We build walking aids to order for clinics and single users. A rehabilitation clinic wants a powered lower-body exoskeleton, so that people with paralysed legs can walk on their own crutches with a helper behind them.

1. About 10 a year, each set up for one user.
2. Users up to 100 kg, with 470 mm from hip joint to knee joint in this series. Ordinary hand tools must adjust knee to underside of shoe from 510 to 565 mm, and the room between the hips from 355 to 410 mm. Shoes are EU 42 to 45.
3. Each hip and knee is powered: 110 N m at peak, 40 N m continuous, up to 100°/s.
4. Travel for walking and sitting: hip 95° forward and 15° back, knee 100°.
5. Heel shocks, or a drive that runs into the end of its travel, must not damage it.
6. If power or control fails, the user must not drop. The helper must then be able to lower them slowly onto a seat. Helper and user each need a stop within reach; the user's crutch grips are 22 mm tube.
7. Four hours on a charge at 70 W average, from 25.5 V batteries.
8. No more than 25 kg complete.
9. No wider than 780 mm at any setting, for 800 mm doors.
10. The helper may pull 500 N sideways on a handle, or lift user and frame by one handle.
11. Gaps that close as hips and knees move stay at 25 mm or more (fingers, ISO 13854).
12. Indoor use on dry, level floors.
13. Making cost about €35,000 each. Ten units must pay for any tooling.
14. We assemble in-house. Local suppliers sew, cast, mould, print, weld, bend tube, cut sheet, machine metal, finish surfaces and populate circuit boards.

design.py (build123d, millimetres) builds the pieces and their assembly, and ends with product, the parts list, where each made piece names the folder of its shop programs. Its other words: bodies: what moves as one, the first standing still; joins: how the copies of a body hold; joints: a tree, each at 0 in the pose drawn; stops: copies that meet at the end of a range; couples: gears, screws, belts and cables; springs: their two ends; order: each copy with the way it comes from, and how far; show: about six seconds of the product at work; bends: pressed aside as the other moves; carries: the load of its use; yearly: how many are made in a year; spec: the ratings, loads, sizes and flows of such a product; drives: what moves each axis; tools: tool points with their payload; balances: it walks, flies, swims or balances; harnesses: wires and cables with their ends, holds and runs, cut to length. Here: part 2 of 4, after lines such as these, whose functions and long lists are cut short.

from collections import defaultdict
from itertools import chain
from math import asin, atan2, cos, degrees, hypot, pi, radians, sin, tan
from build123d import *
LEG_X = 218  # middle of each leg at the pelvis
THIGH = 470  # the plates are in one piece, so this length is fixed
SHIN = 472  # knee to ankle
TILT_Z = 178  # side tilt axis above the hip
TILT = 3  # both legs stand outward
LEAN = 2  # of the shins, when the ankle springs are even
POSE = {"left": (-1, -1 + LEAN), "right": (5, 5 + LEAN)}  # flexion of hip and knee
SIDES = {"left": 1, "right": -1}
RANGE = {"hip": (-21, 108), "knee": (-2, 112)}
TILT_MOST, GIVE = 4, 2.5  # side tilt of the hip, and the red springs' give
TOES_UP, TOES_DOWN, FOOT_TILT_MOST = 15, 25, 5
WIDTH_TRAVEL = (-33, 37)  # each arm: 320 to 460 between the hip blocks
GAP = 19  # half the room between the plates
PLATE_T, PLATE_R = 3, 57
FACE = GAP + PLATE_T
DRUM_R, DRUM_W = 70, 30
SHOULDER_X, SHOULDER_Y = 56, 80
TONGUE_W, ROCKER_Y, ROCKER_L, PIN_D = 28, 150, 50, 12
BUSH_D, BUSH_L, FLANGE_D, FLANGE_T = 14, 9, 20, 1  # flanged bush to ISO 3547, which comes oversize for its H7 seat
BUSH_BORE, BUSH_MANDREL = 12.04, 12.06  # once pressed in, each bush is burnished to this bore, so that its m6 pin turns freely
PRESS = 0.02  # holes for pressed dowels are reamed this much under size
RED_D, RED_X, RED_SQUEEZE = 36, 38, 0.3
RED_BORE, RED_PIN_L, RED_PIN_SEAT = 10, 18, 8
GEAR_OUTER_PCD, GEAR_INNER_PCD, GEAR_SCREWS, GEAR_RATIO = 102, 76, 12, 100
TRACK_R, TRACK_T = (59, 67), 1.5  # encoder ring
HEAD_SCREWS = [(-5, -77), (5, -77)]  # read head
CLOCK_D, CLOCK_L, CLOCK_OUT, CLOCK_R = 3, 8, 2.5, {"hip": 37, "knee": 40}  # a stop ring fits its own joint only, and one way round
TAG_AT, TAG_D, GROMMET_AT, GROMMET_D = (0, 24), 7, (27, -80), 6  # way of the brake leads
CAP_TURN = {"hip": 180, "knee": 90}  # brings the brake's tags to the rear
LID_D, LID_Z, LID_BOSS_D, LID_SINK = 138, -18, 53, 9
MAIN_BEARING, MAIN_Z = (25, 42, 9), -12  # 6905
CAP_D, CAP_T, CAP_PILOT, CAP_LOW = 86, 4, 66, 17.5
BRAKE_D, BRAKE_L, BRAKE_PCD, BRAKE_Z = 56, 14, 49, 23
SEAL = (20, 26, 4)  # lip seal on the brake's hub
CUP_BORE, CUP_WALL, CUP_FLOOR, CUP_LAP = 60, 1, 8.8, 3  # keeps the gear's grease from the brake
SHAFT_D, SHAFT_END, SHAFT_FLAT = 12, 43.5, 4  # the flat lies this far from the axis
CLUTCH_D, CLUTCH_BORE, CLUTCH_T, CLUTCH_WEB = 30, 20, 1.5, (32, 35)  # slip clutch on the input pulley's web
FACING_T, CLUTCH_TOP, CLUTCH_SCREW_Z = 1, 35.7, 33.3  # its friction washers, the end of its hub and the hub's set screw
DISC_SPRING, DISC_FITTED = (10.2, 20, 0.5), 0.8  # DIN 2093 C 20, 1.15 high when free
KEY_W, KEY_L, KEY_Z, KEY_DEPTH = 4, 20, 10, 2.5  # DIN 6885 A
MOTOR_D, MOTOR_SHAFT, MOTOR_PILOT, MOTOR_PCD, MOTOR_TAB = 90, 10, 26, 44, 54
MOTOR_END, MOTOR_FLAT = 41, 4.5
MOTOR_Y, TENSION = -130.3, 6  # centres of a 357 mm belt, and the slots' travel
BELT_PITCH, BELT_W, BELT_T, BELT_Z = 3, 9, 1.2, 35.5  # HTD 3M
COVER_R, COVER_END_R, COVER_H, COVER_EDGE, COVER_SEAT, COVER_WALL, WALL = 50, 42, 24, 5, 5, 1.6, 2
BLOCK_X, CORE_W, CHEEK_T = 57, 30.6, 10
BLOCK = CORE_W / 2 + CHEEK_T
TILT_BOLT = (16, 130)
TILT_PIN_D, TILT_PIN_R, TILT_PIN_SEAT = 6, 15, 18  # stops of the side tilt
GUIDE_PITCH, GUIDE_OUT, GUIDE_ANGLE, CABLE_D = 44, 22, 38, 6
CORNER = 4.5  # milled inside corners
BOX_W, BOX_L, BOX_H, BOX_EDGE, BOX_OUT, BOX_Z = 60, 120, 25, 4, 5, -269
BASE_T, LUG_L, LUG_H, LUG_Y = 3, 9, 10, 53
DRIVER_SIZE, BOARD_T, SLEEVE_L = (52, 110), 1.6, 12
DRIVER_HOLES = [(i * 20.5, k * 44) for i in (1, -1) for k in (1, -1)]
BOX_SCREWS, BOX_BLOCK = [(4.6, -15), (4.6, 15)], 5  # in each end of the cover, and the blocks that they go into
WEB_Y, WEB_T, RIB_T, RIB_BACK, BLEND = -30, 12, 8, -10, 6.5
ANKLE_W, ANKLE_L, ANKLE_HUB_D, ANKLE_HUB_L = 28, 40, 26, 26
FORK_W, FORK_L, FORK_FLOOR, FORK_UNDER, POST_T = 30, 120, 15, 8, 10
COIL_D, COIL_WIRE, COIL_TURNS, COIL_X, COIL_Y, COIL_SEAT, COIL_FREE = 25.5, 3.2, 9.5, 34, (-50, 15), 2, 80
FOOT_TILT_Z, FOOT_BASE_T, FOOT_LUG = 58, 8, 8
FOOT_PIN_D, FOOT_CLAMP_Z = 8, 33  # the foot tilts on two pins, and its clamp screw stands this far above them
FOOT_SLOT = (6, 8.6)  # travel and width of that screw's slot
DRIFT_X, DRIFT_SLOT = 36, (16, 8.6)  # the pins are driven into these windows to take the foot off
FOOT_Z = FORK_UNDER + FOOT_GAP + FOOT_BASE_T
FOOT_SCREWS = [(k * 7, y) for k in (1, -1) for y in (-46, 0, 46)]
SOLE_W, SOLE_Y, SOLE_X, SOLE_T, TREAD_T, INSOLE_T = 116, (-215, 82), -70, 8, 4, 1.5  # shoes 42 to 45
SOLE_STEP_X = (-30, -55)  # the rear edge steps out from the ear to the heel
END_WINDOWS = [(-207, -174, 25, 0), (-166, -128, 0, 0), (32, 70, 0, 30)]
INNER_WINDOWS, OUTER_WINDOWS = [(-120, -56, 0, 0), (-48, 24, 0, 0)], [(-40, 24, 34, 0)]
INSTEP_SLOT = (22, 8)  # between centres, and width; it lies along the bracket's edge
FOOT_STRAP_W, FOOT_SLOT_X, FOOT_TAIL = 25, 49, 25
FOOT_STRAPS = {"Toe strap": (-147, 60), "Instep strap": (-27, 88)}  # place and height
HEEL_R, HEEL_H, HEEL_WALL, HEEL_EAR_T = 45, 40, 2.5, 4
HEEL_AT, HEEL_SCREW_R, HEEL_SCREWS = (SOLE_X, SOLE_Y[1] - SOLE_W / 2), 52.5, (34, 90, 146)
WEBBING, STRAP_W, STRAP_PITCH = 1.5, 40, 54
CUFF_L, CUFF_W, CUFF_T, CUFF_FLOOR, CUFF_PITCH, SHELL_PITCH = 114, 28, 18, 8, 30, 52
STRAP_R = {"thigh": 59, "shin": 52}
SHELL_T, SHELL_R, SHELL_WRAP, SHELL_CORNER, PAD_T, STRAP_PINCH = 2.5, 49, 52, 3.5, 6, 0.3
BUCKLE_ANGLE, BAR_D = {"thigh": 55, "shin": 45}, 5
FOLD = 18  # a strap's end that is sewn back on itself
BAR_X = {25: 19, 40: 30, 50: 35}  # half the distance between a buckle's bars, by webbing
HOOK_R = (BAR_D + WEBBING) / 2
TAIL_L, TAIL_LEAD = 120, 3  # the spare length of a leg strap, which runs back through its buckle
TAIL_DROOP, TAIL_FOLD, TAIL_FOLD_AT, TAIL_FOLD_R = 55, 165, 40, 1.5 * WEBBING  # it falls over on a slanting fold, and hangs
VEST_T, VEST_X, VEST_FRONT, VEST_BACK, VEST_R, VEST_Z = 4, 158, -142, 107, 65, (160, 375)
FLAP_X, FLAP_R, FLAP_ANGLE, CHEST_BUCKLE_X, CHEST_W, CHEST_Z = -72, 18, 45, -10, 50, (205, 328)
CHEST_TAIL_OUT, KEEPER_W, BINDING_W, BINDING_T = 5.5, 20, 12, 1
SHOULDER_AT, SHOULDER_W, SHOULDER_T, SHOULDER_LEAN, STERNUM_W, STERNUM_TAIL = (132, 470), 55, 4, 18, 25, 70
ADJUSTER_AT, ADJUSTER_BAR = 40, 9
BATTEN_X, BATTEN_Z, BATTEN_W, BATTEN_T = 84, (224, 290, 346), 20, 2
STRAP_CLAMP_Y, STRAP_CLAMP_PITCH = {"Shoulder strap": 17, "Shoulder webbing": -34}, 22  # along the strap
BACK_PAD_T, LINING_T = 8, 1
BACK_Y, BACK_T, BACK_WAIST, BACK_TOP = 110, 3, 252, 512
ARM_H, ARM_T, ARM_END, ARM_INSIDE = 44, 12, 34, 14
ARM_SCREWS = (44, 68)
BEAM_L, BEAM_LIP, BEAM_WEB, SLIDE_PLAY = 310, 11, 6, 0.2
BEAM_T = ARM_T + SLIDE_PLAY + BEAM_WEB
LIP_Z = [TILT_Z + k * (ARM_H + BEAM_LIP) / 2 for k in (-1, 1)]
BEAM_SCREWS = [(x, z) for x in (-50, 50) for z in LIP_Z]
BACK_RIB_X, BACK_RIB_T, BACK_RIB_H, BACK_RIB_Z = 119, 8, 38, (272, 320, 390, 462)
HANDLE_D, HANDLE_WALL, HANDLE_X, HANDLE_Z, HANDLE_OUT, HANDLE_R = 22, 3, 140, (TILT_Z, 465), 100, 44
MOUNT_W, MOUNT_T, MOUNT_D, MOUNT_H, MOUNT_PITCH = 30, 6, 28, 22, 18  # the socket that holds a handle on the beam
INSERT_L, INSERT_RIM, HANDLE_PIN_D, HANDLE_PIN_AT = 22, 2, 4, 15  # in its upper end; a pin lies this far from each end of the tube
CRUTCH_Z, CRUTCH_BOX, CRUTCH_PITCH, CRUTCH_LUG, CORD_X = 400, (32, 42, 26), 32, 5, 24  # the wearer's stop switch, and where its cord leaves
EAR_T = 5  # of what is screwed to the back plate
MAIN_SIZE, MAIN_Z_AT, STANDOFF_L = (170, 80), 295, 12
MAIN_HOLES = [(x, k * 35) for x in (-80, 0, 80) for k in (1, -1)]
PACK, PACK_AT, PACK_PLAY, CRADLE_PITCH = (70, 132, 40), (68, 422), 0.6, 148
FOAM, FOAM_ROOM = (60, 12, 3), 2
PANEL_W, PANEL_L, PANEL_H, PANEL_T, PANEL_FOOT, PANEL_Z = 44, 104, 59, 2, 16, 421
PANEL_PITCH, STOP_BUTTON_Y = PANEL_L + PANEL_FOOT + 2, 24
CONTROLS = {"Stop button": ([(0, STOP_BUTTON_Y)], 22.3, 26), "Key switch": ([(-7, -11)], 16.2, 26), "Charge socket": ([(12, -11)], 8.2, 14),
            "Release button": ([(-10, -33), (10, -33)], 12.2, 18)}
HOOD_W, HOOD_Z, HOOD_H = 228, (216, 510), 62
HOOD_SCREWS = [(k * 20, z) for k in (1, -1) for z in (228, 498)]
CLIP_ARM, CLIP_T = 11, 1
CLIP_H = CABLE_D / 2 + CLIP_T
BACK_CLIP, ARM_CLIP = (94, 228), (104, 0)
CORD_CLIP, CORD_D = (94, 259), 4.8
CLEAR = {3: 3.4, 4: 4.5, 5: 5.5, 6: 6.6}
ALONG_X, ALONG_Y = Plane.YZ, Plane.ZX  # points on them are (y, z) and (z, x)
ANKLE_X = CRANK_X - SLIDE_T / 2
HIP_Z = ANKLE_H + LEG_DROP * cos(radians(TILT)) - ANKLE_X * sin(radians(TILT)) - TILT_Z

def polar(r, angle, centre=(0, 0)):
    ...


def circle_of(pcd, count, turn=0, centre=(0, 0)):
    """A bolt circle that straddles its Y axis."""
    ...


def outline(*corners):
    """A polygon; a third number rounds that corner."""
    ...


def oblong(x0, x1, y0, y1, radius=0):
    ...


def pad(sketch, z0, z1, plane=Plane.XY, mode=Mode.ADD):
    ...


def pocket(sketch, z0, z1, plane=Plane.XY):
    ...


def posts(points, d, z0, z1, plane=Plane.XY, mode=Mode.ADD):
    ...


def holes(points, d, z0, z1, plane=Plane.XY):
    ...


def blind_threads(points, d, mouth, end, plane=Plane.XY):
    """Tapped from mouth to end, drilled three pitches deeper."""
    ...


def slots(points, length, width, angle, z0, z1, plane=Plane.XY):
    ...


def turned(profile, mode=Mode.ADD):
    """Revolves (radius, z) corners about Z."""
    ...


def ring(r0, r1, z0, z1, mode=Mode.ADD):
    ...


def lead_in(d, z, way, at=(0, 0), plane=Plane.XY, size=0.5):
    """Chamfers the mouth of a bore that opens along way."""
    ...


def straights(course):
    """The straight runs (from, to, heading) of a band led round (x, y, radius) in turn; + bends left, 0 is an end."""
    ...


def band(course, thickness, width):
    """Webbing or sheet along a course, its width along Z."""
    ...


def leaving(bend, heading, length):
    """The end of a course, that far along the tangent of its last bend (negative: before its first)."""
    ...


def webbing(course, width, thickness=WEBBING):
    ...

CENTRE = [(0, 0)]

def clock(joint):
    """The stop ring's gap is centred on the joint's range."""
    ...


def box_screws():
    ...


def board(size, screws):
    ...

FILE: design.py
def make_ankle_fork():
    half, end, top, bottom = ANKLE_W / 2, FORK_L / 2, COIL_Y[0] + COIL_SEAT, -FOOT_TILT_Z - FORK_UNDER
    wide, gap = ANKLE_L / 2, ANKLE_HUB_L / 2 + FLANGE_T + 0.1

    def flank(k, swing):
        """The post's top lies flat against the slide's arm at that swing."""
        post = [(k * x, (COIL_Y[1] - x * sin(radians(swing))) / cos(radians(swing))) for x in (end, end - POST_T)]
        return [(k * end, bottom), *post, (k * (end - POST_T), top, CORNER + 1), (k * half, top, CORNER + 1), (k * half, 0)]

    with BuildPart() as p:
        pad(outline(*flank(1, TOES_DOWN), *flank(-1, TOES_UP)[::-1]), -FORK_W / 2, FORK_W / 2)
        pad(oblong(-half, half, -FORK_FLOOR - 12, 0), -wide, wide)
        posts(CENTRE, ANKLE_W, -wide, wide)
        pocket(oblong(-half - 1, half + 1, -FORK_FLOOR, ANKLE_W), -gap, gap)
        pocket(oblong(4 - half, half - 4, bottom + 5, -FORK_FLOOR - 14, CORNER + 1), -wide, wide)
        slots([(k * DRIFT_X, -FOOT_TILT_Z) for k in (1, -1)], *DRIFT_SLOT, 0, -wide, wide)
        holes(CENTRE, PIN_D - PRESS, -wide, wide)
        holes([(0, COIL_X), (0, -COIL_X)], COIL_D + 0.5, COIL_Y[0], 0, ALONG_Y)
        for k in (1, -1):
            holes([(-FOOT_TILT_Z, 0)], FOOT_PIN_D + 0.1, k * end, k * 40, ALONG_X)
        holes([(FOOT_CLAMP_Z - FOOT_TILT_Z, 0)], 8, end - POST_T, end, ALONG_X)
    return p.part


def make_foot_bracket():
    """About the foot's tilt axis; each lug carries a pin, and the tall rear one is clamped to the fork's post: 105 N m by friction."""
    rear, front, end, floor, half = FORK_L / 2, -FORK_L / 2 - 0.3, FORK_L / 2 + FOOT_LUG, FOOT_BASE_T - FOOT_Z, FORK_W / 2
    tall, low = FOOT_CLAMP_Z + 9, FOOT_PIN_D + 1
    with BuildPart() as p:
        pad(outline((-end, -FOOT_Z), (end, -FOOT_Z), (end, tall, 1), (rear, tall, 1), (rear, floor), (front, floor), (front, low, 1), (-end, low, 2)),
            -half, half)
        holes([(rear - 3, floor + 3), (front + 3, floor + 3)], 9, -half, half)  # corner reliefs
        holes(CENTRE, FOOT_PIN_D - PRESS, -end, end, ALONG_X)
        slots([(FOOT_CLAMP_Z, 0)], *FOOT_SLOT, 90, rear, end, ALONG_X)
        holes(FOOT_SCREWS, 5, -FOOT_Z, floor, ALONG_Y)
    return p.part


def sole_outline():
    """The foot, with an ear for the bracket and a gusset from it toward the ball."""
    inner, outer, ear, half = SOLE_X - SOLE_W / 2, SOLE_X + SOLE_W / 2, FORK_L / 2 + FOOT_LUG, FORK_W / 2
    toe, heel = SOLE_Y
    return outline((inner, toe, 44), (outer, toe, 44), (outer, -130, 30), (half, -ear, 10), (half, ear, 10),
                   (SOLE_STEP_X[0], ear, 20), (SOLE_STEP_X[1], heel, 40), (inner, heel, SOLE_W / 2))


def heel_screws(centre=(0, 0)):
    return [polar(HEEL_SCREW_R, angle, centre) for angle in HEEL_SCREWS]


def make_sole():
    """A lattice that is whole from the ball to the bracket; the straps come up through its windows and a slot."""
    with BuildPart() as p:
        pad(sole_outline(), -SOLE_T / 2, SOLE_T / 2)
        for k, windows in ((-1, INNER_WINDOWS), (1, OUTER_WINDOWS)):
            near, far = SOLE_X + k * 4, SOLE_X + k * (FOOT_SLOT_X + 1)
            for front, rear, front_in, rear_in in END_WINDOWS + windows:
                corners = [(near, front), (far - k * front_in, front), (far - k * rear_in, rear), (near, rear)]
                pocket(outline(*[(*at, 6) for at in corners]), -SOLE_T, SOLE_T)
        slots([(-(FORK_W + INSTEP_SLOT[1]) / 2, FOOT_STRAPS["Instep strap"][0])], *INSTEP_SLOT, 90, -SOLE_T, SOLE_T)
        slots([(0, 23), (0, -23)], 14, 14, 90, -SOLE_T, SOLE_T)
        holes(FOOT_SCREWS, CLEAR[5], -SOLE_T, SOLE_T)
        holes(heel_screws(HEEL_AT), 4, -SOLE_T, SOLE_T)
    return p.part


def make_tread():
    with BuildPart() as p:
        pad(sole_outline(), -TREAD_T / 2, TREAD_T / 2)
        pocket(oblong(-12.5, 12.5, -52, 52, 4), -TREAD_T, TREAD_T)  # round the screw heads
        for y, _ in FOOT_STRAPS.values():
            pocket(oblong(SOLE_X - FOOT_SLOT_X - 2, SOLE_X + FOOT_SLOT_X + 2, y - FOOT_STRAP_W / 2 - 2, y + FOOT_STRAP_W / 2 + 2, 2), -TREAD_T, TREAD_T)
    return p.part


def make_insole():
    """It grips the shoe, and closes the windows between the straps."""
    half, heel = FOOT_SLOT_X - WEBBING, HEEL_R - 1
    side = [(half, SOLE_Y[0] + 3, 36), (half, 0, 0), (heel, 10, 0), (heel, HEEL_AT[1] + heel, heel - 1)]
    with BuildPart() as p:
        pad(both_ways(side), 0, INSOLE_T)
    return p.part


def make_heel_cup():
    """The instep strap draws the shoe back against it."""
    r = HEEL_R + HEEL_WALL
    with BuildPart() as p:
        ring(HEEL_R, r, 0, HEEL_H)
        pad(outline((18, 0), (r, 0), (r, HEEL_H), (26, HEEL_H, 8)), -r, r, ALONG_X, Mode.INTERSECT)
        posts(heel_screws(), 11, 0, HEEL_EAR_T)
        with PolarLocations((HEEL_R + 1 + HEEL_SCREW_R) / 2, len(HEEL_SCREWS), HEEL_SCREWS[0], HEEL_SCREWS[-1] - HEEL_SCREWS[0], endpoint=True):
            Box(HEEL_SCREW_R - HEEL_R - 1, 11, HEEL_EAR_T, align=(Align.CENTER, Align.CENTER, Align.MIN))
        holes(heel_screws(), CLEAR[4], 0, HEEL_EAR_T)
    return p.part


def foot_buckle_place(piece):
    return Pos(0, FOOT_STRAPS[piece][1]) * Rot(0, 0, 180)


def foot_strap_course(piece):
    """A loop through the sole that closes on top by a buckle; 80 of spare length lies down its side."""
    x, r, small, place = FOOT_SLOT_X, 22, 1.5 * WEBBING, foot_buckle_place(piece)
    low, high = small - WEBBING / 2, FOOT_STRAPS[piece][1] - r
    spare = (r - x, high, -r - 2 * HOOK_R)
    return [leaving(spare, 90, -FOOT_TAIL), spare, bar(place, BAR_X[FOOT_STRAP_W]), (r - x, high, r), (small - x, low, small), (x - small, low, small),
            (x - r, high, r), *hook(place, -BAR_X[FOOT_STRAP_W])]


def make_toe_strap():
    return webbing(foot_strap_course("Toe strap"), FOOT_STRAP_W)


def make_instep_strap():
    return webbing(foot_strap_course("Instep strap"), FOOT_STRAP_W)


def make_ankle_spring():
    """10 N/mm: the pair gives 0.4 N m a degree, and a limp foot in its shoe hangs 4 degrees. A step works the rear coil
    from 195 to 510 MPa, and the stop to 650, a third of the wire's strength."""
    return sleeve(COIL_D - 2 * COIL_WIRE, COIL_D, COIL_Y[1] - COIL_Y[0])


# ================================================================ Cuffs
SHELL_SCREWS = [(0, k * SHELL_PITCH) for k in (1, 0, -1)]


def make_cuff_bracket():
    screws = [(0, k * CUFF_PITCH / 2) for k in (1, -1)]
    with BuildPart() as p:
        pad(oblong(-CUFF_W / 2, CUFF_W / 2, -CUFF_L / 2, CUFF_L / 2, 2), -CUFF_T, 0, ALONG_X)
        for k in (1, -1):
            middle = k * STRAP_PITCH / 2
            pocket(oblong(-CUFF_W, CUFF_W, middle - STRAP_W / 2 - 0.2, middle + STRAP_W / 2 + 0.2), STRAP_PINCH - WEBBING, 0, ALONG_X)
            pocket(oblong(3 - CUFF_W / 2, CUFF_W / 2 - 3, k * 22, k * 46, CORNER), 2 - CUFF_T, 0, ALONG_X)
        holes(screws, CLEAR[5], -CUFF_T, 0, ALONG_X)
        holes(screws, 11, CUFF_FLOOR - CUFF_T, 0, ALONG_X)
        blind_threads(SHELL_SCREWS, 5, 0, -11, ALONG_X)
    return p.part


def cradle_course(depth):
    """The cuff's curve, that far inside the back of its shell."""
    r, half = SHELL_R - depth, CUFF_W / 2 + 1
    rear, front = (SHELL_R, half, r), (SHELL_R, -half, r)
    return [leaving(rear, 270 - SHELL_WRAP, -4), rear, front, leaving(front, 270 + SHELL_WRAP, 4)]


def round_ends(p, course, width, radius):
    """Rounds the four corners of a band."""
    corners = [(x, y, k * width / 2) for x, y, _ in (course[0], course[-1]) for k in (1, -1)]
    fillet([p.edges().sort_by_distance(at)[0] for at in corners], radius)


def make_cuff_shell():
    """It shuts the straps into the bracket's channels, and hands the drive's force to the limb: 270 MPa at the shin's 625 N."""
    with BuildPart() as p:
        band(cradle_course(SHELL_T / 2), SHELL_T, CUFF_L)
        round_ends(p, cradle_course(SHELL_T / 2), CUFF_L, SHELL_CORNER)
        holes(SHELL_SCREWS, CLEAR[5], 0, SHELL_T, ALONG_X)
    return p.part


def make_cuff_pad():
    with BuildPart() as p:
        band(cradle_course(SHELL_T + PAD_T / 2), PAD_T, CUFF_L + 10)
        holes(SHELL_SCREWS, 10, 0, SHELL_T + PAD_T, ALONG_X)  # the screw heads lie sunk in these
    return p.part


def buckle_place(limb):
    """The buckle's middle on the strap; its X runs along the strap, its -Y outward."""
    r, angle = STRAP_R[limb], BUCKLE_ANGLE[limb]
    start = polar(r, angle - 90, (r - WEBBING / 2, -CUFF_W / 2 - 1))
    return Pos(*polar(BAR_X[STRAP_W] + 2, angle, start)) * Rot(0, 0, angle)


def on_buckle(place, x, out, radius=0):
    """A point of a course, that far along and outside a buckle."""
    at = (place * Pos(x, -out)).position
    return at.X, at.Y, radius


def bar(place, x):
    return on_buckle(place, x, HOOK_R, -HOOK_R)


def hook(place, x, length=FOLD):
    """A strap's end, folded back round a buckle's bar: the start of a course at +x, the end of one at -x."""
    side = 1 if x > 0 else -1
    return [on_buckle(place, x + side * length, 2 * HOOK_R), bar(place, x)][::side]


def leg_strap_course(limb, wrapped=False):
    """From the root of the tail, or from its tip if it is wrapped on round the leg."""
    r, place, x, angle = STRAP_R[limb], buckle_place(limb), BAR_X[STRAP_W], BUCKLE_ANGLE[limb]
    front, rear = ((r - WEBBING / 2, k * (CUFF_W / 2 + 1), r) for k in (-1, 1))
    inner = polar(2 * x + 4, angle, front)
    start, *loop = *hook(place, x, TAIL_LEAD), (*inner, r), rear, front, *hook(place, -x)
    spare = (*inner, -r - 2 * HOOK_R)
    return [leaving(spare, angle + 290, -15), spare, *loop] if wrapped else [start, *loop]


def hanging_strap(limb):
    """A leg strap whose tail hangs toward +Z."""
    slant, r, half = radians(TAIL_DROOP / 2), TAIL_FOLD_R, STRAP_W / 2
    pitch, skew, rest = 2 * pi * r / tan(slant), half / tan(slant), TAIL_L - TAIL_LEAD - TAIL_FOLD_AT - radians(TAIL_FOLD) * r / sin(slant)
    with BuildPart() as tail:
        with BuildLine():
            fold = Helix(pitch, pitch * TAIL_FOLD / 360, r)
        with BuildSketch(Plane.XZ):
            with Locations((r, 0)):
                Rectangle(WEBBING, STRAP_W / sin(slant))
        sweep(is_frenet=True)
        for angle, length in ((0, -TAIL_FOLD_AT), (TAIL_FOLD, rest)):
            along = Plane((r, 0, 0), x_dir=(0, sin(slant), cos(slant)), z_dir=(1, 0, 0)).location
            flat = Plane(Pos(0, 0, pitch * angle / 360) * Rot(0, 0, angle) * along)
            pad(outline((skew, half), (-skew, -half), (length, -half), (length, half)), -WEBBING / 2, WEBBING / 2, flat)
    axis = Plane((BAR_X[STRAP_W] + TAIL_LEAD + TAIL_FOLD_AT, r - 2 * HOOK_R, 0), x_dir=(0, -1, 0), z_dir=(cos(slant), 0, sin(slant)))
    with BuildPart() as p:
        band(leg_strap_course(limb), WEBBING, STRAP_W)
        add(buckle_place(limb) * axis.location * tail.part)
    return p.part


def make_thigh_strap():
    return hanging_strap("thigh")


def make_right_thigh_strap():
    left = make_thigh_strap()
    with BuildPart() as p:
        mirror(left, Plane.XY)
    return p.part


def make_shin_strap():
    return hanging_strap("shin")


def make_right_shin_strap():
    return webbing(leg_strap_course("shin", wrapped=True), STRAP_W)


def buckle(width):
    # Plug and socket of the side-release buckle are drawn as one
    x, half, back, face = BAR_X[width], width / 2, 1, -2 * HOOK_R - 2
    with BuildPart() as p:
        pad(oblong(-half - 4.5, half + 4.5, -x - 6, x + 6, 4), face, back, ALONG_Y)
        for k in (1, -1):
            pocket(oblong(-half - 0.5, half + 0.5, k * (x - 6), k * (x + 7)), face, back, ALONG_Y)
            pocket(oblong(-half, half, k * (x - 12), k * (x - 9)), face, back, ALONG_Y)
            if width < CHEST_W:
                holes([(k * (half + 8), 0)], 0.45 * width, face, back, ALONG_Y)  # finger notches
                holes([(k * (half + 8), 0)], 0.6 * width, face, face + 2, ALONG_Y)  # the plug's prongs show in them
            else:
                pocket(oblong(k * (half - 3), k * width, 15 - x, x - 15, 4), face, back, ALONG_Y)  # waist
        posts([(x, -HOOK_R), (-x, -HOOK_R)], BAR_D, -half - 1, half + 1)
        pocket(oblong(-width, width, x - 13.6, x - 13), face, face + 1, ALONG_Y)  # seam between plug and socket
        if width < CHEST_W:
            posts(CENTRE, 2 * x - 28, face - 1.5, face, ALONG_Y)
        else:
            pocket(oblong(8 - half, half - 8, 18 - x, x - 18, 3), face, face + 1.5, ALONG_Y)
    return p.part


# ================================================================ Vest
VEST_MIDDLE = sum(VEST_Z) / 2
BATTEN_SCREWS = [(k * BATTEN_X, z) for k in (1, -1) for z in BATTEN_Z]


def vest_bend(side, front, out=0.0):
    """A corner of the corset's middle line, or of a strap that runs beside it."""
    y = VEST_FRONT + VEST_T / 2 + VEST_R if front else VEST_BACK - VEST_T / 2 - VEST_R
    return side * (VEST_X - VEST_T / 2 - VEST_R), y, VEST_R + out


def corset_course():
    bends = [vest_bend(1, True), vest_bend(1, False), vest_bend(-1, False), vest_bend(-1, True)]
    return [leaving(bends[0], FLAP_ANGLE, -FLAP_R - 1), *bends, (FLAP_X, VEST_FRONT + VEST_T / 2, 0)]


def make_corset():
    course, height = corset_course(), VEST_Z[1] - VEST_Z[0]
    with BuildPart() as p:
        band(course, VEST_T, height)
        round_ends(p, course, height, FLAP_R)
        holes([(z - VEST_MIDDLE, x) for x, z in BATTEN_SCREWS], CLEAR[4], 0, VEST_BACK, ALONG_Y)
        holes([(z - VEST_MIDDLE, x) for x, z in BEAM_SCREWS if z > VEST_Z[0]], 11, 0, VEST_BACK, ALONG_Y)
    return p.part


def make_flap_binding():
    (low, high), back = VEST_Z, -3 * FLAP_R
    with BuildPart() as p:
        pad(oblong(back, 0, low, high, FLAP_R), 0, BINDING_T)
        pocket(oblong(back, -BINDING_W, low + BINDING_W, high - BINDING_W, FLAP_R - BINDING_W), 0, BINDING_T)
        split(bisect_by=ALONG_X.offset(-FLAP_R))
    return p.part


def hem_course():
    """Round the outside of the flap and back along the corset's side."""
    out = (VEST_T + BINDING_T) / 2
    rear, front = vest_bend(-1, False, out), vest_bend(-1, True, out)
    return [leaving(rear, 270, 0), front, leaving(front, 0, 1)]


def make_hem_binding():
    return webbing(hem_course(), BINDING_W, BINDING_T)


def keeper_course():
    """Up the corset's outside, with a bridge over each chest strap's tail."""
    r, low, high = 1.5 * WEBBING, WEBBING / 2, CHEST_TAIL_OUT - VEST_T / 2 + WEBBING
    course = [(VEST_Z[0] + 1, low, 0)]
    for z in CHEST_Z:
        first, second = z - CHEST_W / 2, z + CHEST_W / 2
        course += [(first - 6, low + r, r), (first, high - r, -r), (second, high - r, -r), (second + 6, low + r, r)]
    return [*course, (VEST_Z[1] - 1, low, 0)]


def make_strap_keeper():
    return webbing(keeper_course(), KEEPER_W)


CHEST_BUCKLE = Pos(CHEST_BUCKLE_X, VEST_FRONT + VEST_T + WEBBING / 2)


def chest_strap_course():
    """Its tail, 190 long, lies round the outside of the corset."""
    bend, (x, y, r) = vest_bend(1, True, -(VEST_T + WEBBING) / 2), vest_bend(1, True, CHEST_TAIL_OUT)
    return [leaving((x, y, -r), 270, -14), (x, y, -r), bar(CHEST_BUCKLE, BAR_X[CHEST_W]), bend, leaving(bend, 90, 15)]


def buckle_strap_course():
    bend = vest_bend(-1, True, -(VEST_T + WEBBING) / 2)
    return [leaving(bend, -90, -15), bend, *hook(CHEST_BUCKLE, -BAR_X[CHEST_W])]


def sternum_strap_course():
    return [*hook(Pos(0, 0), BAR_X[STERNUM_W], STERNUM_TAIL), (SHOULDER_AT[0] + 20, 0, 0)]


# The padded strap comes over the shoulder and down the chest; its tab carries the ladder lock, and the webbing goes on under the arm
LAP = (SHOULDER_T + WEBBING) / 2
CHEST_BEND, ARM_BEND = (VEST_FRONT + SHOULDER_T / 2 + 20, -16, 20 + LAP), (VEST_FRONT + SHOULDER_T / 2 + 75, -51, 20 + LAP)
SLOPE_START, _, SLOPE = straights([CHEST_BEND, ARM_BEND])[0]
ADJUSTER = Pos(*polar(ADJUSTER_AT, SLOPE, SLOPE_START)) * Rot(0, 0, SLOPE)


def shoulder_strap_course():
    back, front, bend = VEST_BACK - SHOULDER_T / 2, VEST_FRONT + SHOULDER_T / 2, (*CHEST_BEND[:2], CHEST_BEND[2] - LAP)
    return [(back, 3, 0), (back - 50, 30, 50), (front + 60, 16, 60), bend, leaving(bend, SLOPE, ADJUSTER_AT - 18)]


def shoulder_tab_course():
    return [leaving(CHEST_BEND, 295, -2), CHEST_BEND, *hook(ADJUSTER, -ADJUSTER_BAR)]


def shoulder_webbing_course():
    """From the tip of its hanging tail, 100 long, round the lock's bar to the back plate."""
    back, r, hang = VEST_BACK - WEBBING / 2, ARM_BEND[2], (VEST_FRONT + 18, -98, -10)
    turn = on_buckle(ADJUSTER, ADJUSTER_BAR + 15, 2 * HOOK_R + 5, 5)
    return [leaving(hang, 90, -40), hang, turn, bar(ADJUSTER, ADJUSTER_BAR), ARM_BEND, (back - r, ARM_BEND[1], r), (back, -16, 0)]


def make_chest_strap():
    return webbing(chest_strap_course(), CHEST_W)


def make_buckle_strap():
    return webbing(buckle_strap_course(), CHEST_W)


def make_sternum_strap():
    return webbing(sternum_strap_course(), STERNUM_W)


def clamped_strap(piece, course, thickness, width):
    with BuildPart() as p:
        band(course, thickness, width)
        holes([(STRAP_CLAMP_Y[piece], k * STRAP_CLAMP_PITCH / 2) for k in (1, -1)], CLEAR[4], VEST_BACK - thickness, VEST_BACK, ALONG_X)
    return p.part


def make_shoulder_strap():
    return clamped_strap("Shoulder strap", shoulder_strap_course(), SHOULDER_T, SHOULDER_W)


def make_shoulder_webbing():
    return clamped_strap("Shoulder webbing", shoulder_webbing_course(), WEBBING, STRAP_W)


def make_shoulder_tab():
    return webbing(shoulder_tab_course(), STRAP_W)


def make_strap_adjuster():
    """Ladder lock: the load draws the tail against the nose, and lifting the nose lets it run."""
    half, x, back, face = STRAP_W / 2 + 0.5, ADJUSTER_BAR, 0.7, -2 * HOOK_R - 3
    with BuildPart() as p:
        pad(oblong(-half - 4, half + 4, -x - 5, x + 14, 3), face, back, ALONG_Y)
        pocket(oblong(-half, half, -x - 6, -1.5), face, back, ALONG_Y)
        pocket(oblong(-half, half, 1.5, x + 4), face, back, ALONG_Y)
        pocket(oblong(-half, half, x, x + 15), -2 * HOOK_R - WEBBING / 2, back, ALONG_Y)
        posts([(x, -HOOK_R), (-x, -HOOK_R)], BAR_D, -half - 1, half + 1)
    return p.part


def batten(length, screws):
    with BuildPart() as p:
        pad(oblong(-BATTEN_W / 2, BATTEN_W / 2, *length, 6), 0, BATTEN_T)
        holes([(0, y) for y in screws], CLEAR[4], 0, BATTEN_T)
    return p.part


def make_corset_batten():
    return batten((BATTEN_Z[0] - 12, BATTEN_Z[-1] + 12), BATTEN_Z)


def make_strap_clamp():
    return batten((-SHOULDER_W / 2 + 2, SHOULDER_W / 2 - 2), (STRAP_CLAMP_PITCH / 2, -STRAP_CLAMP_PITCH / 2))


def on_shoulder(along, across, *radius):
    """A point of the back plate, measured in the leaning shoulder strap."""
    return (*polar(across, SHOULDER_LEAN, polar(along, 90 + SHOULDER_LEAN, SHOULDER_AT)), *radius)


def clamp_screws(*pieces):
    return [(k * x, z) for k in (1, -1) for piece in pieces for x, z in (on_shoulder(STRAP_CLAMP_Y[piece], i * STRAP_CLAMP_PITCH / 2) for i in (1, -1))]


HANDLE_SCREWS = [(k * HANDLE_X, HANDLE_Z[1]) for k in (1, -1)]
MOUNT_HOLES = [(i * MOUNT_PITCH / 2, z - TILT_Z) for i in (1, -1) for z in LIP_Z]
MOUNT_SCREWS = [(k * HANDLE_X + x, TILT_Z + z) for k in (1, -1) for x, z in MOUNT_HOLES]


def both_ways(half):
    """An outline that is symmetric about X = 0, from the corners of one half."""
    return outline(*half, *[(-c[0], *c[1:]) for c in half[::-1]])


def back_pad_outline():
    return both_ways([(92, VEST_Z[0] + 10, 20), (92, 405, 15), on_shoulder(-50, 30, 8), on_shoulder(31, 30, 6), on_shoulder(31, -30, 10)])


def make_back_pad():
    """Between the wearer and all that is screwed to the back plate."""
    with BuildPart() as p:
        pad(back_pad_outline(), 0, BACK_PAD_T)
        holes(BATTEN_SCREWS + clamp_screws(*STRAP_CLAMP_Y), 9, 0, BACK_PAD_T)  # the screw heads lie sunk in these
    return p.part


def make_back_lining():
    with BuildPart() as p:
        pad(back_pad_outline(), 0, LINING_T)
    return p.part


# ================================================================ Pelvis and back: Z to the rear from the back plate
def rib_screws(heights):
    return [(k * BACK_RIB_X, z) for k in (1, -1) for z in heights]


def make_pelvis_beam():
    half, groove = ARM_H / 2 + BEAM_LIP, ARM_T + SLIDE_PLAY
    first, last = ARM_SCREWS[0] + WIDTH_TRAVEL[0], ARM_SCREWS[1] + WIDTH_TRAVEL[1]
    with BuildPart() as p:
        pad(oblong(-BEAM_L / 2, BEAM_L / 2, TILT_Z - half, TILT_Z + half, 5), 0, BEAM_T)
        pocket(oblong(-BEAM_L, BEAM_L, TILT_Z - ARM_H / 2 - 0.05, TILT_Z + ARM_H / 2 + 0.05), 0, groove)
        slots([(k * (first + last) / 2, TILT_Z) for k in (1, -1)], last - first, 8.4, 0, 0, BEAM_T)
        blind_threads(BEAM_SCREWS, 5, 0, 11)
        holes(rib_screws(LIP_Z), CLEAR[4], 0, BEAM_T)
        holes(MOUNT_SCREWS, 5, 0, BEAM_T)
    return p.part


def make_pelvis_arm():
    """About the side tilt axis, X outward; turned over, it serves the other side."""
    end, rear = ARM_END - LEG_X, BACK_Y + SLIDE_PLAY + ARM_T
    swing = TILT_PIN_D + 2 * TILT_PIN_R * sin(radians(TILT_MOST))
    with BuildPart() as p:
        pad(outline((-ARM_INSIDE, BLOCK_X), (BLOCK, BLOCK_X), (BLOCK, rear, 10), (end, rear, 1), (end, rear - ARM_T, 1),
                    (-ARM_INSIDE, rear - ARM_T, 10)), -ARM_H / 2, ARM_H / 2)
        blind_threads(CENTRE, TILT_BOLT[0], BLOCK_X, BLOCK_X + 37, ALONG_Y)
        holes([(TILT_PIN_R, 0), (-TILT_PIN_R, 0)], round(swing, 1), BLOCK_X, BLOCK_X + 8, ALONG_Y)
        holes([(0, x - LEG_X) for x in ARM_SCREWS], 8, BACK_Y, rear, ALONG_Y)
        blind_threads([ARM_CLIP], 4, BLOCK, BLOCK - 9, ALONG_X)
        for z in (-ARM_H / 2, ARM_H / 2 - 10):
            pocket(oblong(3 - ARM_INSIDE, BLOCK - 3, BLOCK_X + 12, BACK_Y + 4, BLEND), z, z + 10)
    return p.part


def cradle_screws():
    return [(i * PACK_AT[0], PACK_AT[1] + k * CRADLE_PITCH / 2) for i in (1, -1) for k in (1, -1)]


PANEL_SCREWS = [(0, PANEL_Z + k * PANEL_PITCH / 2) for k in (1, -1)]


def make_back_plate():
    low, waist = TILT_Z - ARM_H / 2 - BEAM_LIP, BACK_WAIST / 2
    x, z = PACK_AT
    with BuildPart() as p:
        pad(both_ways([(waist, low, 6), (waist, 405, 15), on_shoulder(-48, 30, 8), (150, BACK_TOP, 10)]), -BACK_T, 0)
        for k in (1, -1):
            pocket(oblong(k * x - 29, k * x + 29, z - 54, z + 56, 8), -BACK_T, 0)
            pocket(oblong(k * 10, k * 70, MAIN_Z_AT - 56, MAIN_Z_AT + 44, 8), -BACK_T, 0)
            pocket(oblong(k * 92, k * 106, MAIN_Z_AT - 22, MAIN_Z_AT + 44, 6), -BACK_T, 0)
            pocket(oblong(k * 5, k * 112, TILT_Z - 18, TILT_Z + 18, 6), -BACK_T, 0)
        pocket(oblong(-26, 26, PANEL_Z - 46, PANEL_Z + 46, 8), -BACK_T, 0)
        holes(BEAM_SCREWS, CLEAR[5], -BACK_T, 0)
        holes(rib_screws([*LIP_Z, *BACK_RIB_Z]), CLEAR[4], -BACK_T, 0)
        holes(HANDLE_SCREWS, CLEAR[6], -BACK_T, 0)
        holes([(u, MAIN_Z_AT + v) for u, v in MAIN_HOLES], 4.2, -BACK_T, 0)  # for M3 clinch standoffs
        holes(cradle_screws() + PANEL_SCREWS + HOOD_SCREWS + [(k * BACK_CLIP[0], BACK_CLIP[1]) for k in (1, -1)] + [CORD_CLIP], 4, -BACK_T, 0)
        holes(BATTEN_SCREWS + clamp_screws(*STRAP_CLAMP_Y), 4, -BACK_T, 0)
    return p.part


def make_back_rib():
    """X up the back, Y to the rear. It is bolted across both lips of the beam, and takes one hip's torque up to the shoulders;
    the hip cable passes under its arch."""
    low, high, half = LIP_Z[0] - 6, BACK_RIB_Z[-1] + 8, BACK_RIB_T / 2
    with BuildPart() as p:
        pad(outline((low, BEAM_T), (238, BEAM_T, 20), (BACK_RIB_Z[0] - 8, 0), (high, 0), (high, 8, 3), (310, 19, 80), (250, BACK_RIB_H - 2, 60),
                    (LIP_Z[1], BACK_RIB_H, 60), (low, BEAM_T + 9, 3)), -half, half)
        holes([(0, LIP_Z[0]), (0, BACK_RIB_Z[-1])], 4, 0, BACK_RIB_H, ALONG_Y)
        blind_threads([(0, LIP_Z[1])], 4, BEAM_T, BEAM_T + 10.5, ALONG_Y)
        blind_threads([(0, z) for z in BACK_RIB_Z[:-1]], 4, 0, 8.5, ALONG_Y)
    return p.part


HANDLE_ENDS = [(HANDLE_Z[0], BEAM_T), (HANDLE_Z[1], INSERT_RIM)]
HANDLE_PINS = [(y, z + HANDLE_PIN_AT) for y, z in HANDLE_ENDS]

def make_handle():
    """Its lower end is built into the pelvis beam, which takes the bending; the back plate only steadies the upper one.
    A helper's 500 N sideways give 55 MPa, and a lift of wearer and frame by this handle alone 100, or 200 if sudden; the aged tube yields at 240."""
    with BuildPart() as p:
        with BuildLine(Plane.YZ):
            FilletPolyline(HANDLE_ENDS[0], *[(y, HANDLE_OUT) for y in HANDLE_Z], HANDLE_ENDS[1], radius=HANDLE_R)
        with BuildSketch(Plane.XY.offset(BEAM_T)):
            with Locations((0, HANDLE_Z[0])):
                Circle(HANDLE_D / 2)
                Circle(HANDLE_D / 2 - HANDLE_WALL, mode=Mode.SUBTRACT)
        sweep()
        holes(HANDLE_PINS, HANDLE_PIN_D, -HANDLE_D, HANDLE_D, ALONG_X)
    return p.part


def make_handle_mount():
    half = ARM_H / 2 + BEAM_LIP
    with BuildPart() as p:
        pad(oblong(-MOUNT_W / 2, MOUNT_W / 2, -half, half, 5), 0, MOUNT_T)
        posts(CENTRE, MOUNT_D, 0, MOUNT_H)
        holes(CENTRE, HANDLE_D + 0.2, 0, MOUNT_H)
        lead_in(HANDLE_D + 0.2, MOUNT_H, 1)
        holes(MOUNT_HOLES, CLEAR[5], 0, MOUNT_T)
        holes([(0, HANDLE_PIN_AT)], HANDLE_PIN_D, -MOUNT_D, MOUNT_D, ALONG_X)
    return p.part


def insert_profile():
    r = HANDLE_D / 2 - HANDLE_WALL - 0.15
    return [(r - 1, INSERT_L), (r, INSERT_L - 1), (r, INSERT_RIM), (HANDLE_D / 2, INSERT_RIM), (HANDLE_D / 2, 0)]


def make_handle_insert():
    with BuildPart() as p:
        turned([(0, INSERT_L), *insert_profile(), (0, 0)])
        holes(CENTRE, 6, 0, INSERT_L)
        holes([(0, INSERT_RIM + HANDLE_PIN_AT)], HANDLE_PIN_D, -HANDLE_D, HANDLE_D, ALONG_X)
    return p.part


CRUTCH_SCREWS = [(k * CRUTCH_PITCH / 2, 0) for k in (1, -1)]


def make_crutch_switch():
    """For the 22 mm tube of a crutch's grip, under the wearer's thumb; Z along the tube, X toward the button."""
    depth, width, length = CRUTCH_BOX
    with BuildPart() as p:
        pad(oblong(0.5, depth, -width / 2, width / 2, 2), -length / 2, length / 2)
        holes(CENTRE, HANDLE_D, -length, length)
        holes(CRUTCH_SCREWS, 4, 0, 9, ALONG_X)
        posts([(CORD_X, 0)], CORD_D + 4, -length / 2 - 8, 0)
        posts(CENTRE, 14, depth, depth + 5, ALONG_X)
        posts(CENTRE, 24, depth + 5, depth + 12, ALONG_X)
        fillet(p.edges().group_by(Axis.X)[-1], 4)
    return p.part


def make_switch_clamp():
    with BuildPart() as p:
        posts(CENTRE, HANDLE_D + 6, -6, 6)
        pad(oblong(-CRUTCH_LUG, 0, -CRUTCH_BOX[1] / 2, CRUTCH_BOX[1] / 2), -6, 6)
        split(bisect_by=ALONG_X.offset(-0.5), keep=Keep.BOTTOM)
        holes(CENTRE, HANDLE_D, -6, 6)
        holes(CRUTCH_SCREWS, CLEAR[4], -CRUTCH_LUG, 0, ALONG_X)
        holes(CRUTCH_SCREWS, 8, -HANDLE_D, -CRUTCH_LUG, ALONG_X)
    return p.part


def make_main_board():
    return board(MAIN_SIZE, MAIN_HOLES)


def make_battery():
    with BuildPart() as p:
        pad(oblong(-PACK[0] / 2, PACK[0] / 2, -PACK[1] / 2, PACK[1] / 2, 4), 0, PACK[2])
    return p.part


def make_battery_cradle():
    x, y, h = PACK[0] / 2 + PACK_PLAY, PACK[1] / 2 + PACK_PLAY, PACK[2] + FOAM_ROOM
    with BuildPart() as p:
        pad(oblong(-x - WALL, x + WALL, -y - WALL, y + WALL, 6), 0, h + WALL)
        pad(oblong(-12, 12, -CRADLE_PITCH / 2 - 6, CRADLE_PITCH / 2 + 6, 4), 0, EAR_T)
        pocket(oblong(-x, x, -y, y, 4), 0, h)
        pocket(oblong(10 - x, x - 10, 14 - y, y - 14, 8), h, h + WALL)
        pocket(oblong(-14, 14, -y - WALL, 0), 14, h - 2)  # for the leads
        holes([(0, k * CRADLE_PITCH / 2) for k in (1, -1)], CLEAR[4], 0, EAR_T)
    return p.part


def make_battery_pad():
    with BuildPart() as p:
        pad(oblong(-FOAM[0] / 2, FOAM[0] / 2, -FOAM[1] / 2, FOAM[1] / 2, 1), 0, FOAM[2])
    return p.part


def switch_bracket_course():
    x, r, low, top = (PANEL_L - PANEL_T) / 2, 1.5 * PANEL_T, PANEL_T / 2, PANEL_H - PANEL_T / 2
    end = PANEL_L / 2 + PANEL_FOOT
    return [(-end, low, 0), (-x - r, low + r, r), (r - x, top - r, -r), (x - r, top - r, -r), (x + r, low + r, r), (end, low, 0)]


def make_switch_bracket():
    with BuildPart() as p:
        band(switch_bracket_course(), PANEL_T, PANEL_W)
        holes([(0, k * PANEL_PITCH / 2) for k in (1, -1)], CLEAR[4], 0, PANEL_T, ALONG_Y)
        for places, d, _ in CONTROLS.values():
            holes(places, d, 0, PANEL_H, ALONG_Y)
    return p.part


def panel_part(piece, front):
    """A round unit that a nut holds in the panel; front is its (radius, z) outline above the panel."""
    neck, depth = int(CONTROLS[piece][1]), CONTROLS[piece][2]
    with BuildPart() as p:
        turned([*front, (neck / 2, 0), (neck / 2, -9), (neck / 2 - 0.8, -9), (neck / 2 - 0.8, -depth), (0, -depth)])
    return p.part


def make_stop_button():
    return panel_part("Stop button", [(0, 24), (16, 24, 5), (16, 15), (10, 13), (10, 5), (14, 5), (14, 0)])


def make_key_switch():
    """Run, off and lower. The helper keeps the key, which stays in only at lower."""
    barrel = panel_part("Key switch", [(0, 5), (6, 5), (6, 3), (9, 3), (9, 0)])
    with BuildPart() as p:
        add(barrel)
        pocket(oblong(-0.8, 0.8, -3.5, 3.5), -8, 5)
    return p.part


def make_release_button():
    """Its face lies sunk in the bezel."""
    return panel_part("Release button", [(0, 1), (4.5, 1), (4.5, 2.5), (7, 2.5), (7, 0)])


def make_charge_socket():
    return panel_part("Charge socket", [(0, -8), (2.8, -8), (2.8, 2), (5.5, 2), (5.5, 0)])


def make_back_cover():
    x, (low, high), wall, stop = HOOD_W / 2, HOOD_Z, COVER_WALL, PANEL_Z + STOP_BUTTON_Y
    with BuildPart() as room:
        pad(oblong(wall - x, x - wall, low + wall, high - wall, 10), 0, HOOD_H - wall)
        chamfer(room.edges().group_by(Axis.Z)[-1], BOX_EDGE - 1)
    with BuildPart() as p:
        pad(oblong(-x, x, low, high, 10 + wall), 0, HOOD_H)
        chamfer(p.edges().group_by(Axis.Z)[-1], BOX_EDGE)
        add(room.part, mode=Mode.SUBTRACT)
        posts(HOOD_SCREWS, 12.4, 0, HOOD_H - 1)
        holes(HOOD_SCREWS, CLEAR[4], 0, HOOD_H)
        holes(HOOD_SCREWS, 9, EAR_T, HOOD_H)
        pocket(oblong(-19, 19, PANEL_Z - 45, PANEL_Z + 45, 8), PANEL_H, HOOD_H)
        guard = outline((stop - 28, HOOD_H), (stop - 12, PANEL_H + 26, 6), (stop + 12, PANEL_H + 26, 6), (stop + 28, HOOD_H))
        for k in (1, -1):
            pad(guard, k * 40 - 2, k * 40 + 2, ALONG_X)  # a palm reaches the stop button between these, a backrest does not
        slots([(BACK_CLIP[1] + CLIP_ARM, 0)], 2 * CLIP_H, CABLE_D + 3, 90, -x, x, ALONG_X)
        pocket(oblong(BACK_CLIP[1] + CLIP_ARM, CORD_CLIP[1] - CLIP_ARM + CORD_D, -CLIP_H, 2 * CLIP_H, 3), 0, x, ALONG_X)
    return p.part


# ================================================================ Standard parts
def shank(d, length):
    tip = 0.1 * d
    return [(d / 2, tip - length), (d / 2 - tip, -length), (0, -length)]


def screw(profile, top, across, depth):
    with BuildPart() as p:
        turned(profile)
        with BuildSketch(Plane.XY.offset(top)):
            RegularPolygon(across / 2, 6, major_radius=False)
        extrude(amount=-depth, mode=Mode.SUBTRACT)
    return p.part


def cap_screw(d, length):
    r, across = {8: (6.5, 6), 16: (12, 14)}[d]
    return screw([(0, d), (r - 0.1 * d, d), (r, 0.9 * d), (r, 0), (d / 2, 0), *shank(d, length)], d, across, 0.55 * d)


def button_screw(d, length):
    r, across = {3: (2.85, 2), 4: (3.8, 2.5), 5: (4.75, 3), 6: (5.25, 4)}[d]
    h = 0.55 * d
    return screw([(0, h), (0.45 * d, h), (0.85 * r, 0.5 * h), (r, 0.15 * h), (r, 0), (d / 2, 0), *shank(d, length)], h, across, 0.35 * d)


def countersunk_screw(d, length):
    return screw([(0, 0), (1.12 * d, 0), (d / 2, -0.62 * d), *shank(d, length)], 0, 2.5, 0.45 * d)


def set_screw(d, length):
    return screw([(0, 0), (d / 2, 0), *shank(d, length)], 0, d / 2, d / 2)


def dowel(d, length):
    with BuildPart() as p:
        posts(CENTRE, d, 0, length)
        chamfer(p.edges().filter_by(GeomType.CIRCLE), d / 10)
    return p.part


def sleeve(bore, d, length):
    with BuildPart() as p:
        ring(bore / 2, d / 2, 0, length)
    return p.part


def flanged_bush():
    """Steel-backed and lined with PTFE; the flange lies under Z = 0."""
    with BuildPart() as p:
        ring(BUSH_BORE / 2, BUSH_D / 2, 0, BUSH_L - FLANGE_T)
        ring(BUSH_BORE / 2, FLANGE_D / 2, -FLANGE_T, 0)
    return p.part


def bearing_ring(size, outer):
    bore, d, width = size
    split = bore / 2 + (d - bore) * 0.16
    with BuildPart() as p:
        ring(*((split + 0.02, d / 2) if outer else (bore / 2, split)), 0, width)
        chamfer(p.edges().filter_by(GeomType.CIRCLE).group_by(Edge.length)[-1 if outer else 0], 0.3)
    return p.part


def make_clinch_nut():
    with BuildPart() as p:
        turned([(2.5, -0.9), (3.2, -0.9), (3.2, 0), (4.35, 0), (4.35, 2), (2.5, 2)])
    return p.part


def panel_nut(d, across, height=3):
    with BuildPart() as p:
        with BuildSketch():
            RegularPolygon(across / 2, 6, major_radius=False, rotation=30)
            Circle(d / 2, mode=Mode.SUBTRACT)
        extrude(amount=height)
    return p.part


def make_grommet():
    with BuildPart() as p:
        ring(1.5, GROMMET_D / 2 + 1.5, -1.2, PLATE_T + 1.2)
        ring(GROMMET_D / 2, GROMMET_D, 0, PLATE_T, Mode.SUBTRACT)
    return p.part


def cable_clip(d):
    eye = [(d / 2 + CLIP_T, CLIP_ARM)]
    with BuildPart() as p:
        pad(oblong(-5, CLIP_ARM, -5, 5), 0, 2 * CLIP_T)
        posts(eye, d + 2 * CLIP_T - 0.1, -5, 5, ALONG_Y)
        holes(eye, d, -5, 5, ALONG_Y)
        holes(CENTRE, CLEAR[4], 0, 2 * CLIP_T)
    return p.part


# ================================================================ Assembly: every copy with its place, body and step
# Screws go in with medium thread locker. The clamp screws of the settings are of grade 12.9 and dry: M8 at 25 N m,
# and M16 at 160, on the bench and before the wearer gets in.
# "sew" to a buckle or adjuster: the webbing goes round its bar, and is sewn to itself or, at the end that is pulled, locked by the bar
PLACES, BODIES = defaultdict(list), defaultdict(list, pelvis=[])
JOINS, JOINTS, STOPS, COUPLES, DRIVES, TOOLS, BENDS, SPRINGS, HARNESSES, ORDER = ([] for _ in range(10))
UP, DOWN = (0, 0, 1), (0, 0, -1)


def frame(origin, x, z):
    return Plane(origin, x_dir=x, z_dir=z).location


def facing(origin, z):
    return Plane(origin, z_dir=z).location


def spot(place, *at):
    return [round(v, 3) for v in (place * Pos(*(at or (0, 0, 0)))).position]


def aim(place, *way):
    return [round(v, 6) for v in (place * Pos(*way)).position - place.position]


def over(place, points, z, way=1):
    """Places on a face for screws whose heads look along way."""
    return [place * Pos(x, y, z) * Rot(90 - 90 * way, 0, 0) for x, y in points]


def copy_of(piece, body, place):
    PLACES[piece].append(place)
    BODIES[body].append(f"{piece}-{len(PLACES[piece])}")
    return BODIES[body][-1]


def last(piece, back=0):
    """The newest copy of a piece."""
    return f"{piece}-{len(PLACES[piece]) - back}"


def fit(steps, piece, body, places, way=UP, travel=40, join=None):
    """One step of the order: way is in the piece's own frame, or says how a strap or belt is put on in place."""
    many = isinstance(places, list)
    places = places if many else [places]
    names = [copy_of(piece, body, place) for place in places]
    steps.append({"put": names, **({"in_place": way} if isinstance(way, str) else {"from": aim(places[0], *way), "travel": travel})})
    JOINS.extend([name, *join] for name in names if join)
    return names if many else names[0]


def fit_unit(steps, parts, place, way=UP, travel=40):
    names = [copy_of(piece, body, place) for piece, body in parts.items()]
    steps.append({"put": names, "from": aim(place, *way), "travel": travel})
    return names


def fit_group(steps, name, inner, place, way=UP, travel=60):
    steps += [{"group": name, "steps": inner}, {"put": ["@" + name], "from": aim(place, *way), "travel": travel}]


def joint(name, kind, on, moves, place, axis, travel=None, stops=(), **more):
    JOINTS.append({"name": name, "type": kind, "on": on, "moves": moves, "at": spot(place), "axis": aim(place, *axis),
                   **({"range": list(travel)} if travel else {}), **more})
    STOPS.extend({"joint": name, "at": end, "between": pair} for end, pair in zip(travel or (), stops))


PELVIS = Pos(0, 0, HIP_Z)
BACK = PELVIS * frame((0, BACK_Y, 0), (-1, 0, 0), (0, 1, 0))
ACROSS = frame((0, 0, 0), (0, 1, 0), (1, 0, 0))
PANEL = BACK * Pos(0, PANEL_Z, PANEL_H)
CRUTCH = BACK * frame((HANDLE_X, CRUTCH_Z, HANDLE_OUT), (1, 0, 0), (0, 1, 0))
CORD_HOLD = BACK * Pos(*CORD_CLIP) * Rot(0, 0, -90)


def leg_frames(side):
    """Arm, hip block, thigh, shin, ankle and foot, each on its own axis."""
    s, (hip, knee) = SIDES[side], POSE[side]
    arm = PELVIS * Pos(s * LEG_X, 0, TILT_Z)
    block = arm * Rot(0, -s * TILT, 0) * Pos(0, 0, -TILT_Z)
    thigh = block * Rot(-hip, 0, 0)
    shin = thigh * Pos(0, 0, -THIGH) * Rot(knee, 0, 0)
    ankle = shin * Pos(s * ANKLE_X, 0, -SHIN) * Rot(-LEAN, 0, 0)
    return arm, block, thigh, shin, ankle, ankle * Pos(0, 0, -FOOT_TILT_Z) * Rot(0, s * TILT, 0)


def drive_frames(side, name):
    """A drive's frame on the thigh, the same clocked to the stop ring, and its drum's."""
    s, (_, block, thigh, shin, _, _) = SIDES[side], leg_frames(side)
    up, centre, link = (1, thigh, block) if name == "hip" else (-1, thigh * Pos(0, 0, -THIGH), shin)
    outward = frame((0, 0, 0), (0, up * s, 0), (s, 0, 0))
    return centre * outward, centre * Rot(clock(name), 0, 0) * outward, link * outward


def rearward(side, name):
    """The sign of a drive's X that looks to the rear."""
    return SIDES[side] * (1 if name == "hip" else -1)


def cap_frame(side, name):
    return drive_frames(side, name)[1] * Rot(0, 0, SIDES[side] * CAP_TURN[name])


def raised(side):
    return {f"{side} hip": 40, f"{side} knee": 45}


def handed(side):
    """Turns a piece over for the right leg."""
    return Rot(0, 90 - 90 * SIDES[side], 0)


def build_drive(leg, side, name):
    still, clocked, turning = drive_frames(side, name)
    axis = f"{side} {name}"
    thigh, output, shaft, rotor = f"{side} thigh", f"{axis} drum", f"{axis} input", f"{axis} rotor"

    steps = []
    drum = fit(steps, "Drum", output, turning)
    fit(steps, "Spring dowel", output, [turning * facing((k * RED_X, SHOULDER_Y - RED_PIN_SEAT, 0), (0, 1, 0)) for k in (1, -1)], join=(drum, "press"))
    fit(steps, "Encoder ring", output, turning * Pos(0, 0, DRUM_W / 2 - TRACK_T), join=(drum, "glue"))
    gear = [copy_of("Flexspline", output, turning), copy_of("Circular spline", thigh, clocked)]
    steps.append({"put": gear, "from": aim(turning, *DOWN), "travel": 40})
    closing = []
    lid = fit(closing, "Drum lid", output, turning)
    main = fit_unit(closing, {"Main bearing outer": output, "Main bearing inner": thigh}, turning * Pos(0, 0, MAIN_Z), DOWN)
    fit_group(steps, f"{axis} lid", closing, turning, DOWN)
    fit(steps, "Lid screw", output, over(turning, circle_of(GEAR_OUTER_PCD, GEAR_SCREWS), LID_Z, -1))
    gate = fit(steps, f"{name.title()} stop ring", thigh, clocked)
    fit(steps, "Clocking dowel", thigh, clocked * Pos(0, -CLOCK_R[name], GAP + CLOCK_OUT - CLOCK_L), join=(gate, "press"))
    fit(leg, "Grommet", thigh, still * Pos(rearward(side, name) * GROMMET_AT[0], GROMMET_AT[1], GAP), travel=10)
    fit(leg, "Read head", thigh, still, DOWN)
    fit(leg, "Screw M3x8", thigh, over(still, HEAD_SCREWS, FACE))
    fit_group(leg, f"{axis} gear", steps, still, DOWN)

    # The input side is built up on the bench, where the shaft is pressed into its bearing against a sleeve, and goes into the gear whole
    steps, tags = [], cap_frame(side, name)
    cap = fit(steps, "Input cap", thigh, tags)
    nose = fit_unit(steps, {"Nose bearing outer": thigh, "Nose bearing inner": shaft}, still * Pos(0, 0, BRAKE_Z), DOWN)
    steps.append({"put": [copy_of("Brake", thigh, tags), copy_of("Brake rotor", shaft, still)], "from": aim(still, *DOWN), "travel": 30})
    fit(steps, "Screw M3x8", thigh, over(tags, circle_of(BRAKE_PCD, 3), FACE + CAP_T))
    sealing, keyed = [], []
    cup = fit(sealing, "Seal cup", thigh, still, join=(cap, "glue"))
    fit(sealing, "Shaft seal", thigh, still * Pos(0, 0, CUP_FLOOR - SEAL[2]), join=(cup, "press"))
    fit_group(steps, f"{axis} seal", sealing, still, DOWN)
    spindle = fit(keyed, "Input shaft", shaft, still)
    fit(keyed, "Key", shaft, still * Pos(SHAFT_D / 2 - KEY_DEPTH, 0, KEY_Z), (1, 0, 0))
    wave = fit(keyed, "Wave generator", shaft, still, travel=60)
    fit_group(steps, f"{axis} shaft", keyed, still, DOWN, 70)
    fit_group(leg, f"{axis} cap", steps, still)
    fit(leg, "Screw M4x25", thigh, over(clocked, circle_of(GEAR_INNER_PCD, GEAR_SCREWS), FACE + CAP_T))

    seat = still * Pos(0, MOTOR_Y)
    motor = fit_unit(leg, {"Motor stator": thigh, "Motor rotor": rotor}, seat, DOWN, 65)
    fit(leg, "Screw M4x8", thigh, over(seat, circle_of(MOTOR_PCD, 4), FACE))
    fit(leg, "Clutch hub", shaft, still)
    fit(leg, "Set screw M3", shaft, still * facing((SHAFT_FLAT + 5, 0, CLUTCH_SCREW_Z), (1, 0, 0)), travel=20)
    fit(leg, "Friction washer", shaft, still * Pos(0, 0, CLUTCH_WEB[0] - FACING_T))
    large = fit(leg, "Input pulley", shaft, still)
    z = CLUTCH_WEB[1]
    for piece, height in (("Friction washer", FACING_T), ("Clutch plate", CLUTCH_T), ("Disc spring", DISC_FITTED), ("Clutch nut", 0)):
        fit(leg, piece, shaft, still * Pos(0, 0, z))
        z += height
    small = fit(leg, "Motor pulley", rotor, seat)
    fit(leg, "Set screw M3", rotor, seat * facing((MOTOR_FLAT + 5, 0, BELT_Z), (1, 0, 0)), travel=20)
    belt = fit(leg, "Belt", thigh, still * Pos(0, 0, BELT_Z), "wound")  # endless: slipped over the flanges with the motor slid in

    JOINS.extend([[main[0], lid, "press"], [nose[0], cap, "press"], [nose[1], spindle, "press"]])
    drawn, s = POSE[side][name == "knee"], SIDES[side]
    links, flexion = ((output, thigh), -s) if name == "hip" else ((thigh, output), s)
    joint(axis, "hinge", *links, still, (0, 0, flexion), [end - drawn for end in RANGE[name]], [[drum, gate]] * 2)
    joint(shaft, "hinge", thigh, shaft, still, (0, 0, s))
    joint(rotor, "hinge", thigh, rotor, seat, (0, 0, s))
    COUPLES.append({"follows": shaft, "drive": axis, "ratio": -GEAR_RATIO, "between": [wave, gear[0]], "unit": True})
    COUPLES.append({"follows": rotor, "drive": shaft, "between": [small, large], "belt": belt})
    # The motor gives 0.44 N m without end and 0.92 at the 13 A limit, through 167:1 at 72%; the gear unit bears 47 N m, and 110 at peak
    # With a 100 kg wearer a step asks 28 N m of the hip and 22 to speed up, a stair 69; the straight leg held level, 105, is for moments only.
    # The rotor counts as 9.8 kg m2 at the joint, and takes up to 0.4 N m of the motor to speed up. In rising from a seat the arms help, on crutches.
    # Torque is read from shunts in the motor's phases; the red springs only take the shocks.
    # The clutch's nut is set with a torque gauge to slip at 1.7 N m, 122 at the joint, so at a stop the rotor's 14 J go into the friction washers.
    # The 0.4 kg m2 behind the clutch bring the blow to 170 N m at the 30 degrees a second that the controller allows within 5 degrees
    # of a stop, and to 285 in a runaway at full speed: 190 MPa on the lug, and about half of what ratchets such a gear
    DRIVES.append({"joint": axis, "by": motor, "rated": 47, "peak": 110, "speed": 100, "brake": True})


def build_driver_box(leg, side):
    """The cover and then the board come off toward the front, with the leg left whole."""
    s, thigh, body = SIDES[side], leg_frames(side)[2], f"{side} thigh"
    front = thigh * frame((0, -PLATE_R, BOX_Z), (s, 0, 0), (0, -1, 0))
    middle, under = front * Pos(BOX_OUT, 0), BASE_T + SLEEVE_L + BOARD_T
    steps = []
    fit(steps, "Driver base", body, front)
    fit(steps, "Spacer sleeve", body, over(middle, DRIVER_HOLES, BASE_T))
    fit(steps, "Driver board", body, thigh * frame((s * BOX_OUT, -PLATE_R - under, BOX_Z), (-1, 0, 0), (0, 1, 0)), DOWN)
    fit(steps, "Screw M3x20", body, over(middle, DRIVER_HOLES, under))
    fit_group(leg, f"{side} driver box", steps, front)
    wire_thigh(side, fit(leg, "Screw M4x10", body, over(thigh * ACROSS, box_screws(), s * FACE, s))[0])
    fit(leg, "Driver cover", body, middle)
    for k in (1, -1):
        fit(leg, "Screw M3x8", body, [front * facing((x, k * BOX_L / 2, z), (0, k, 0)) for z, x in BOX_SCREWS], travel=15)
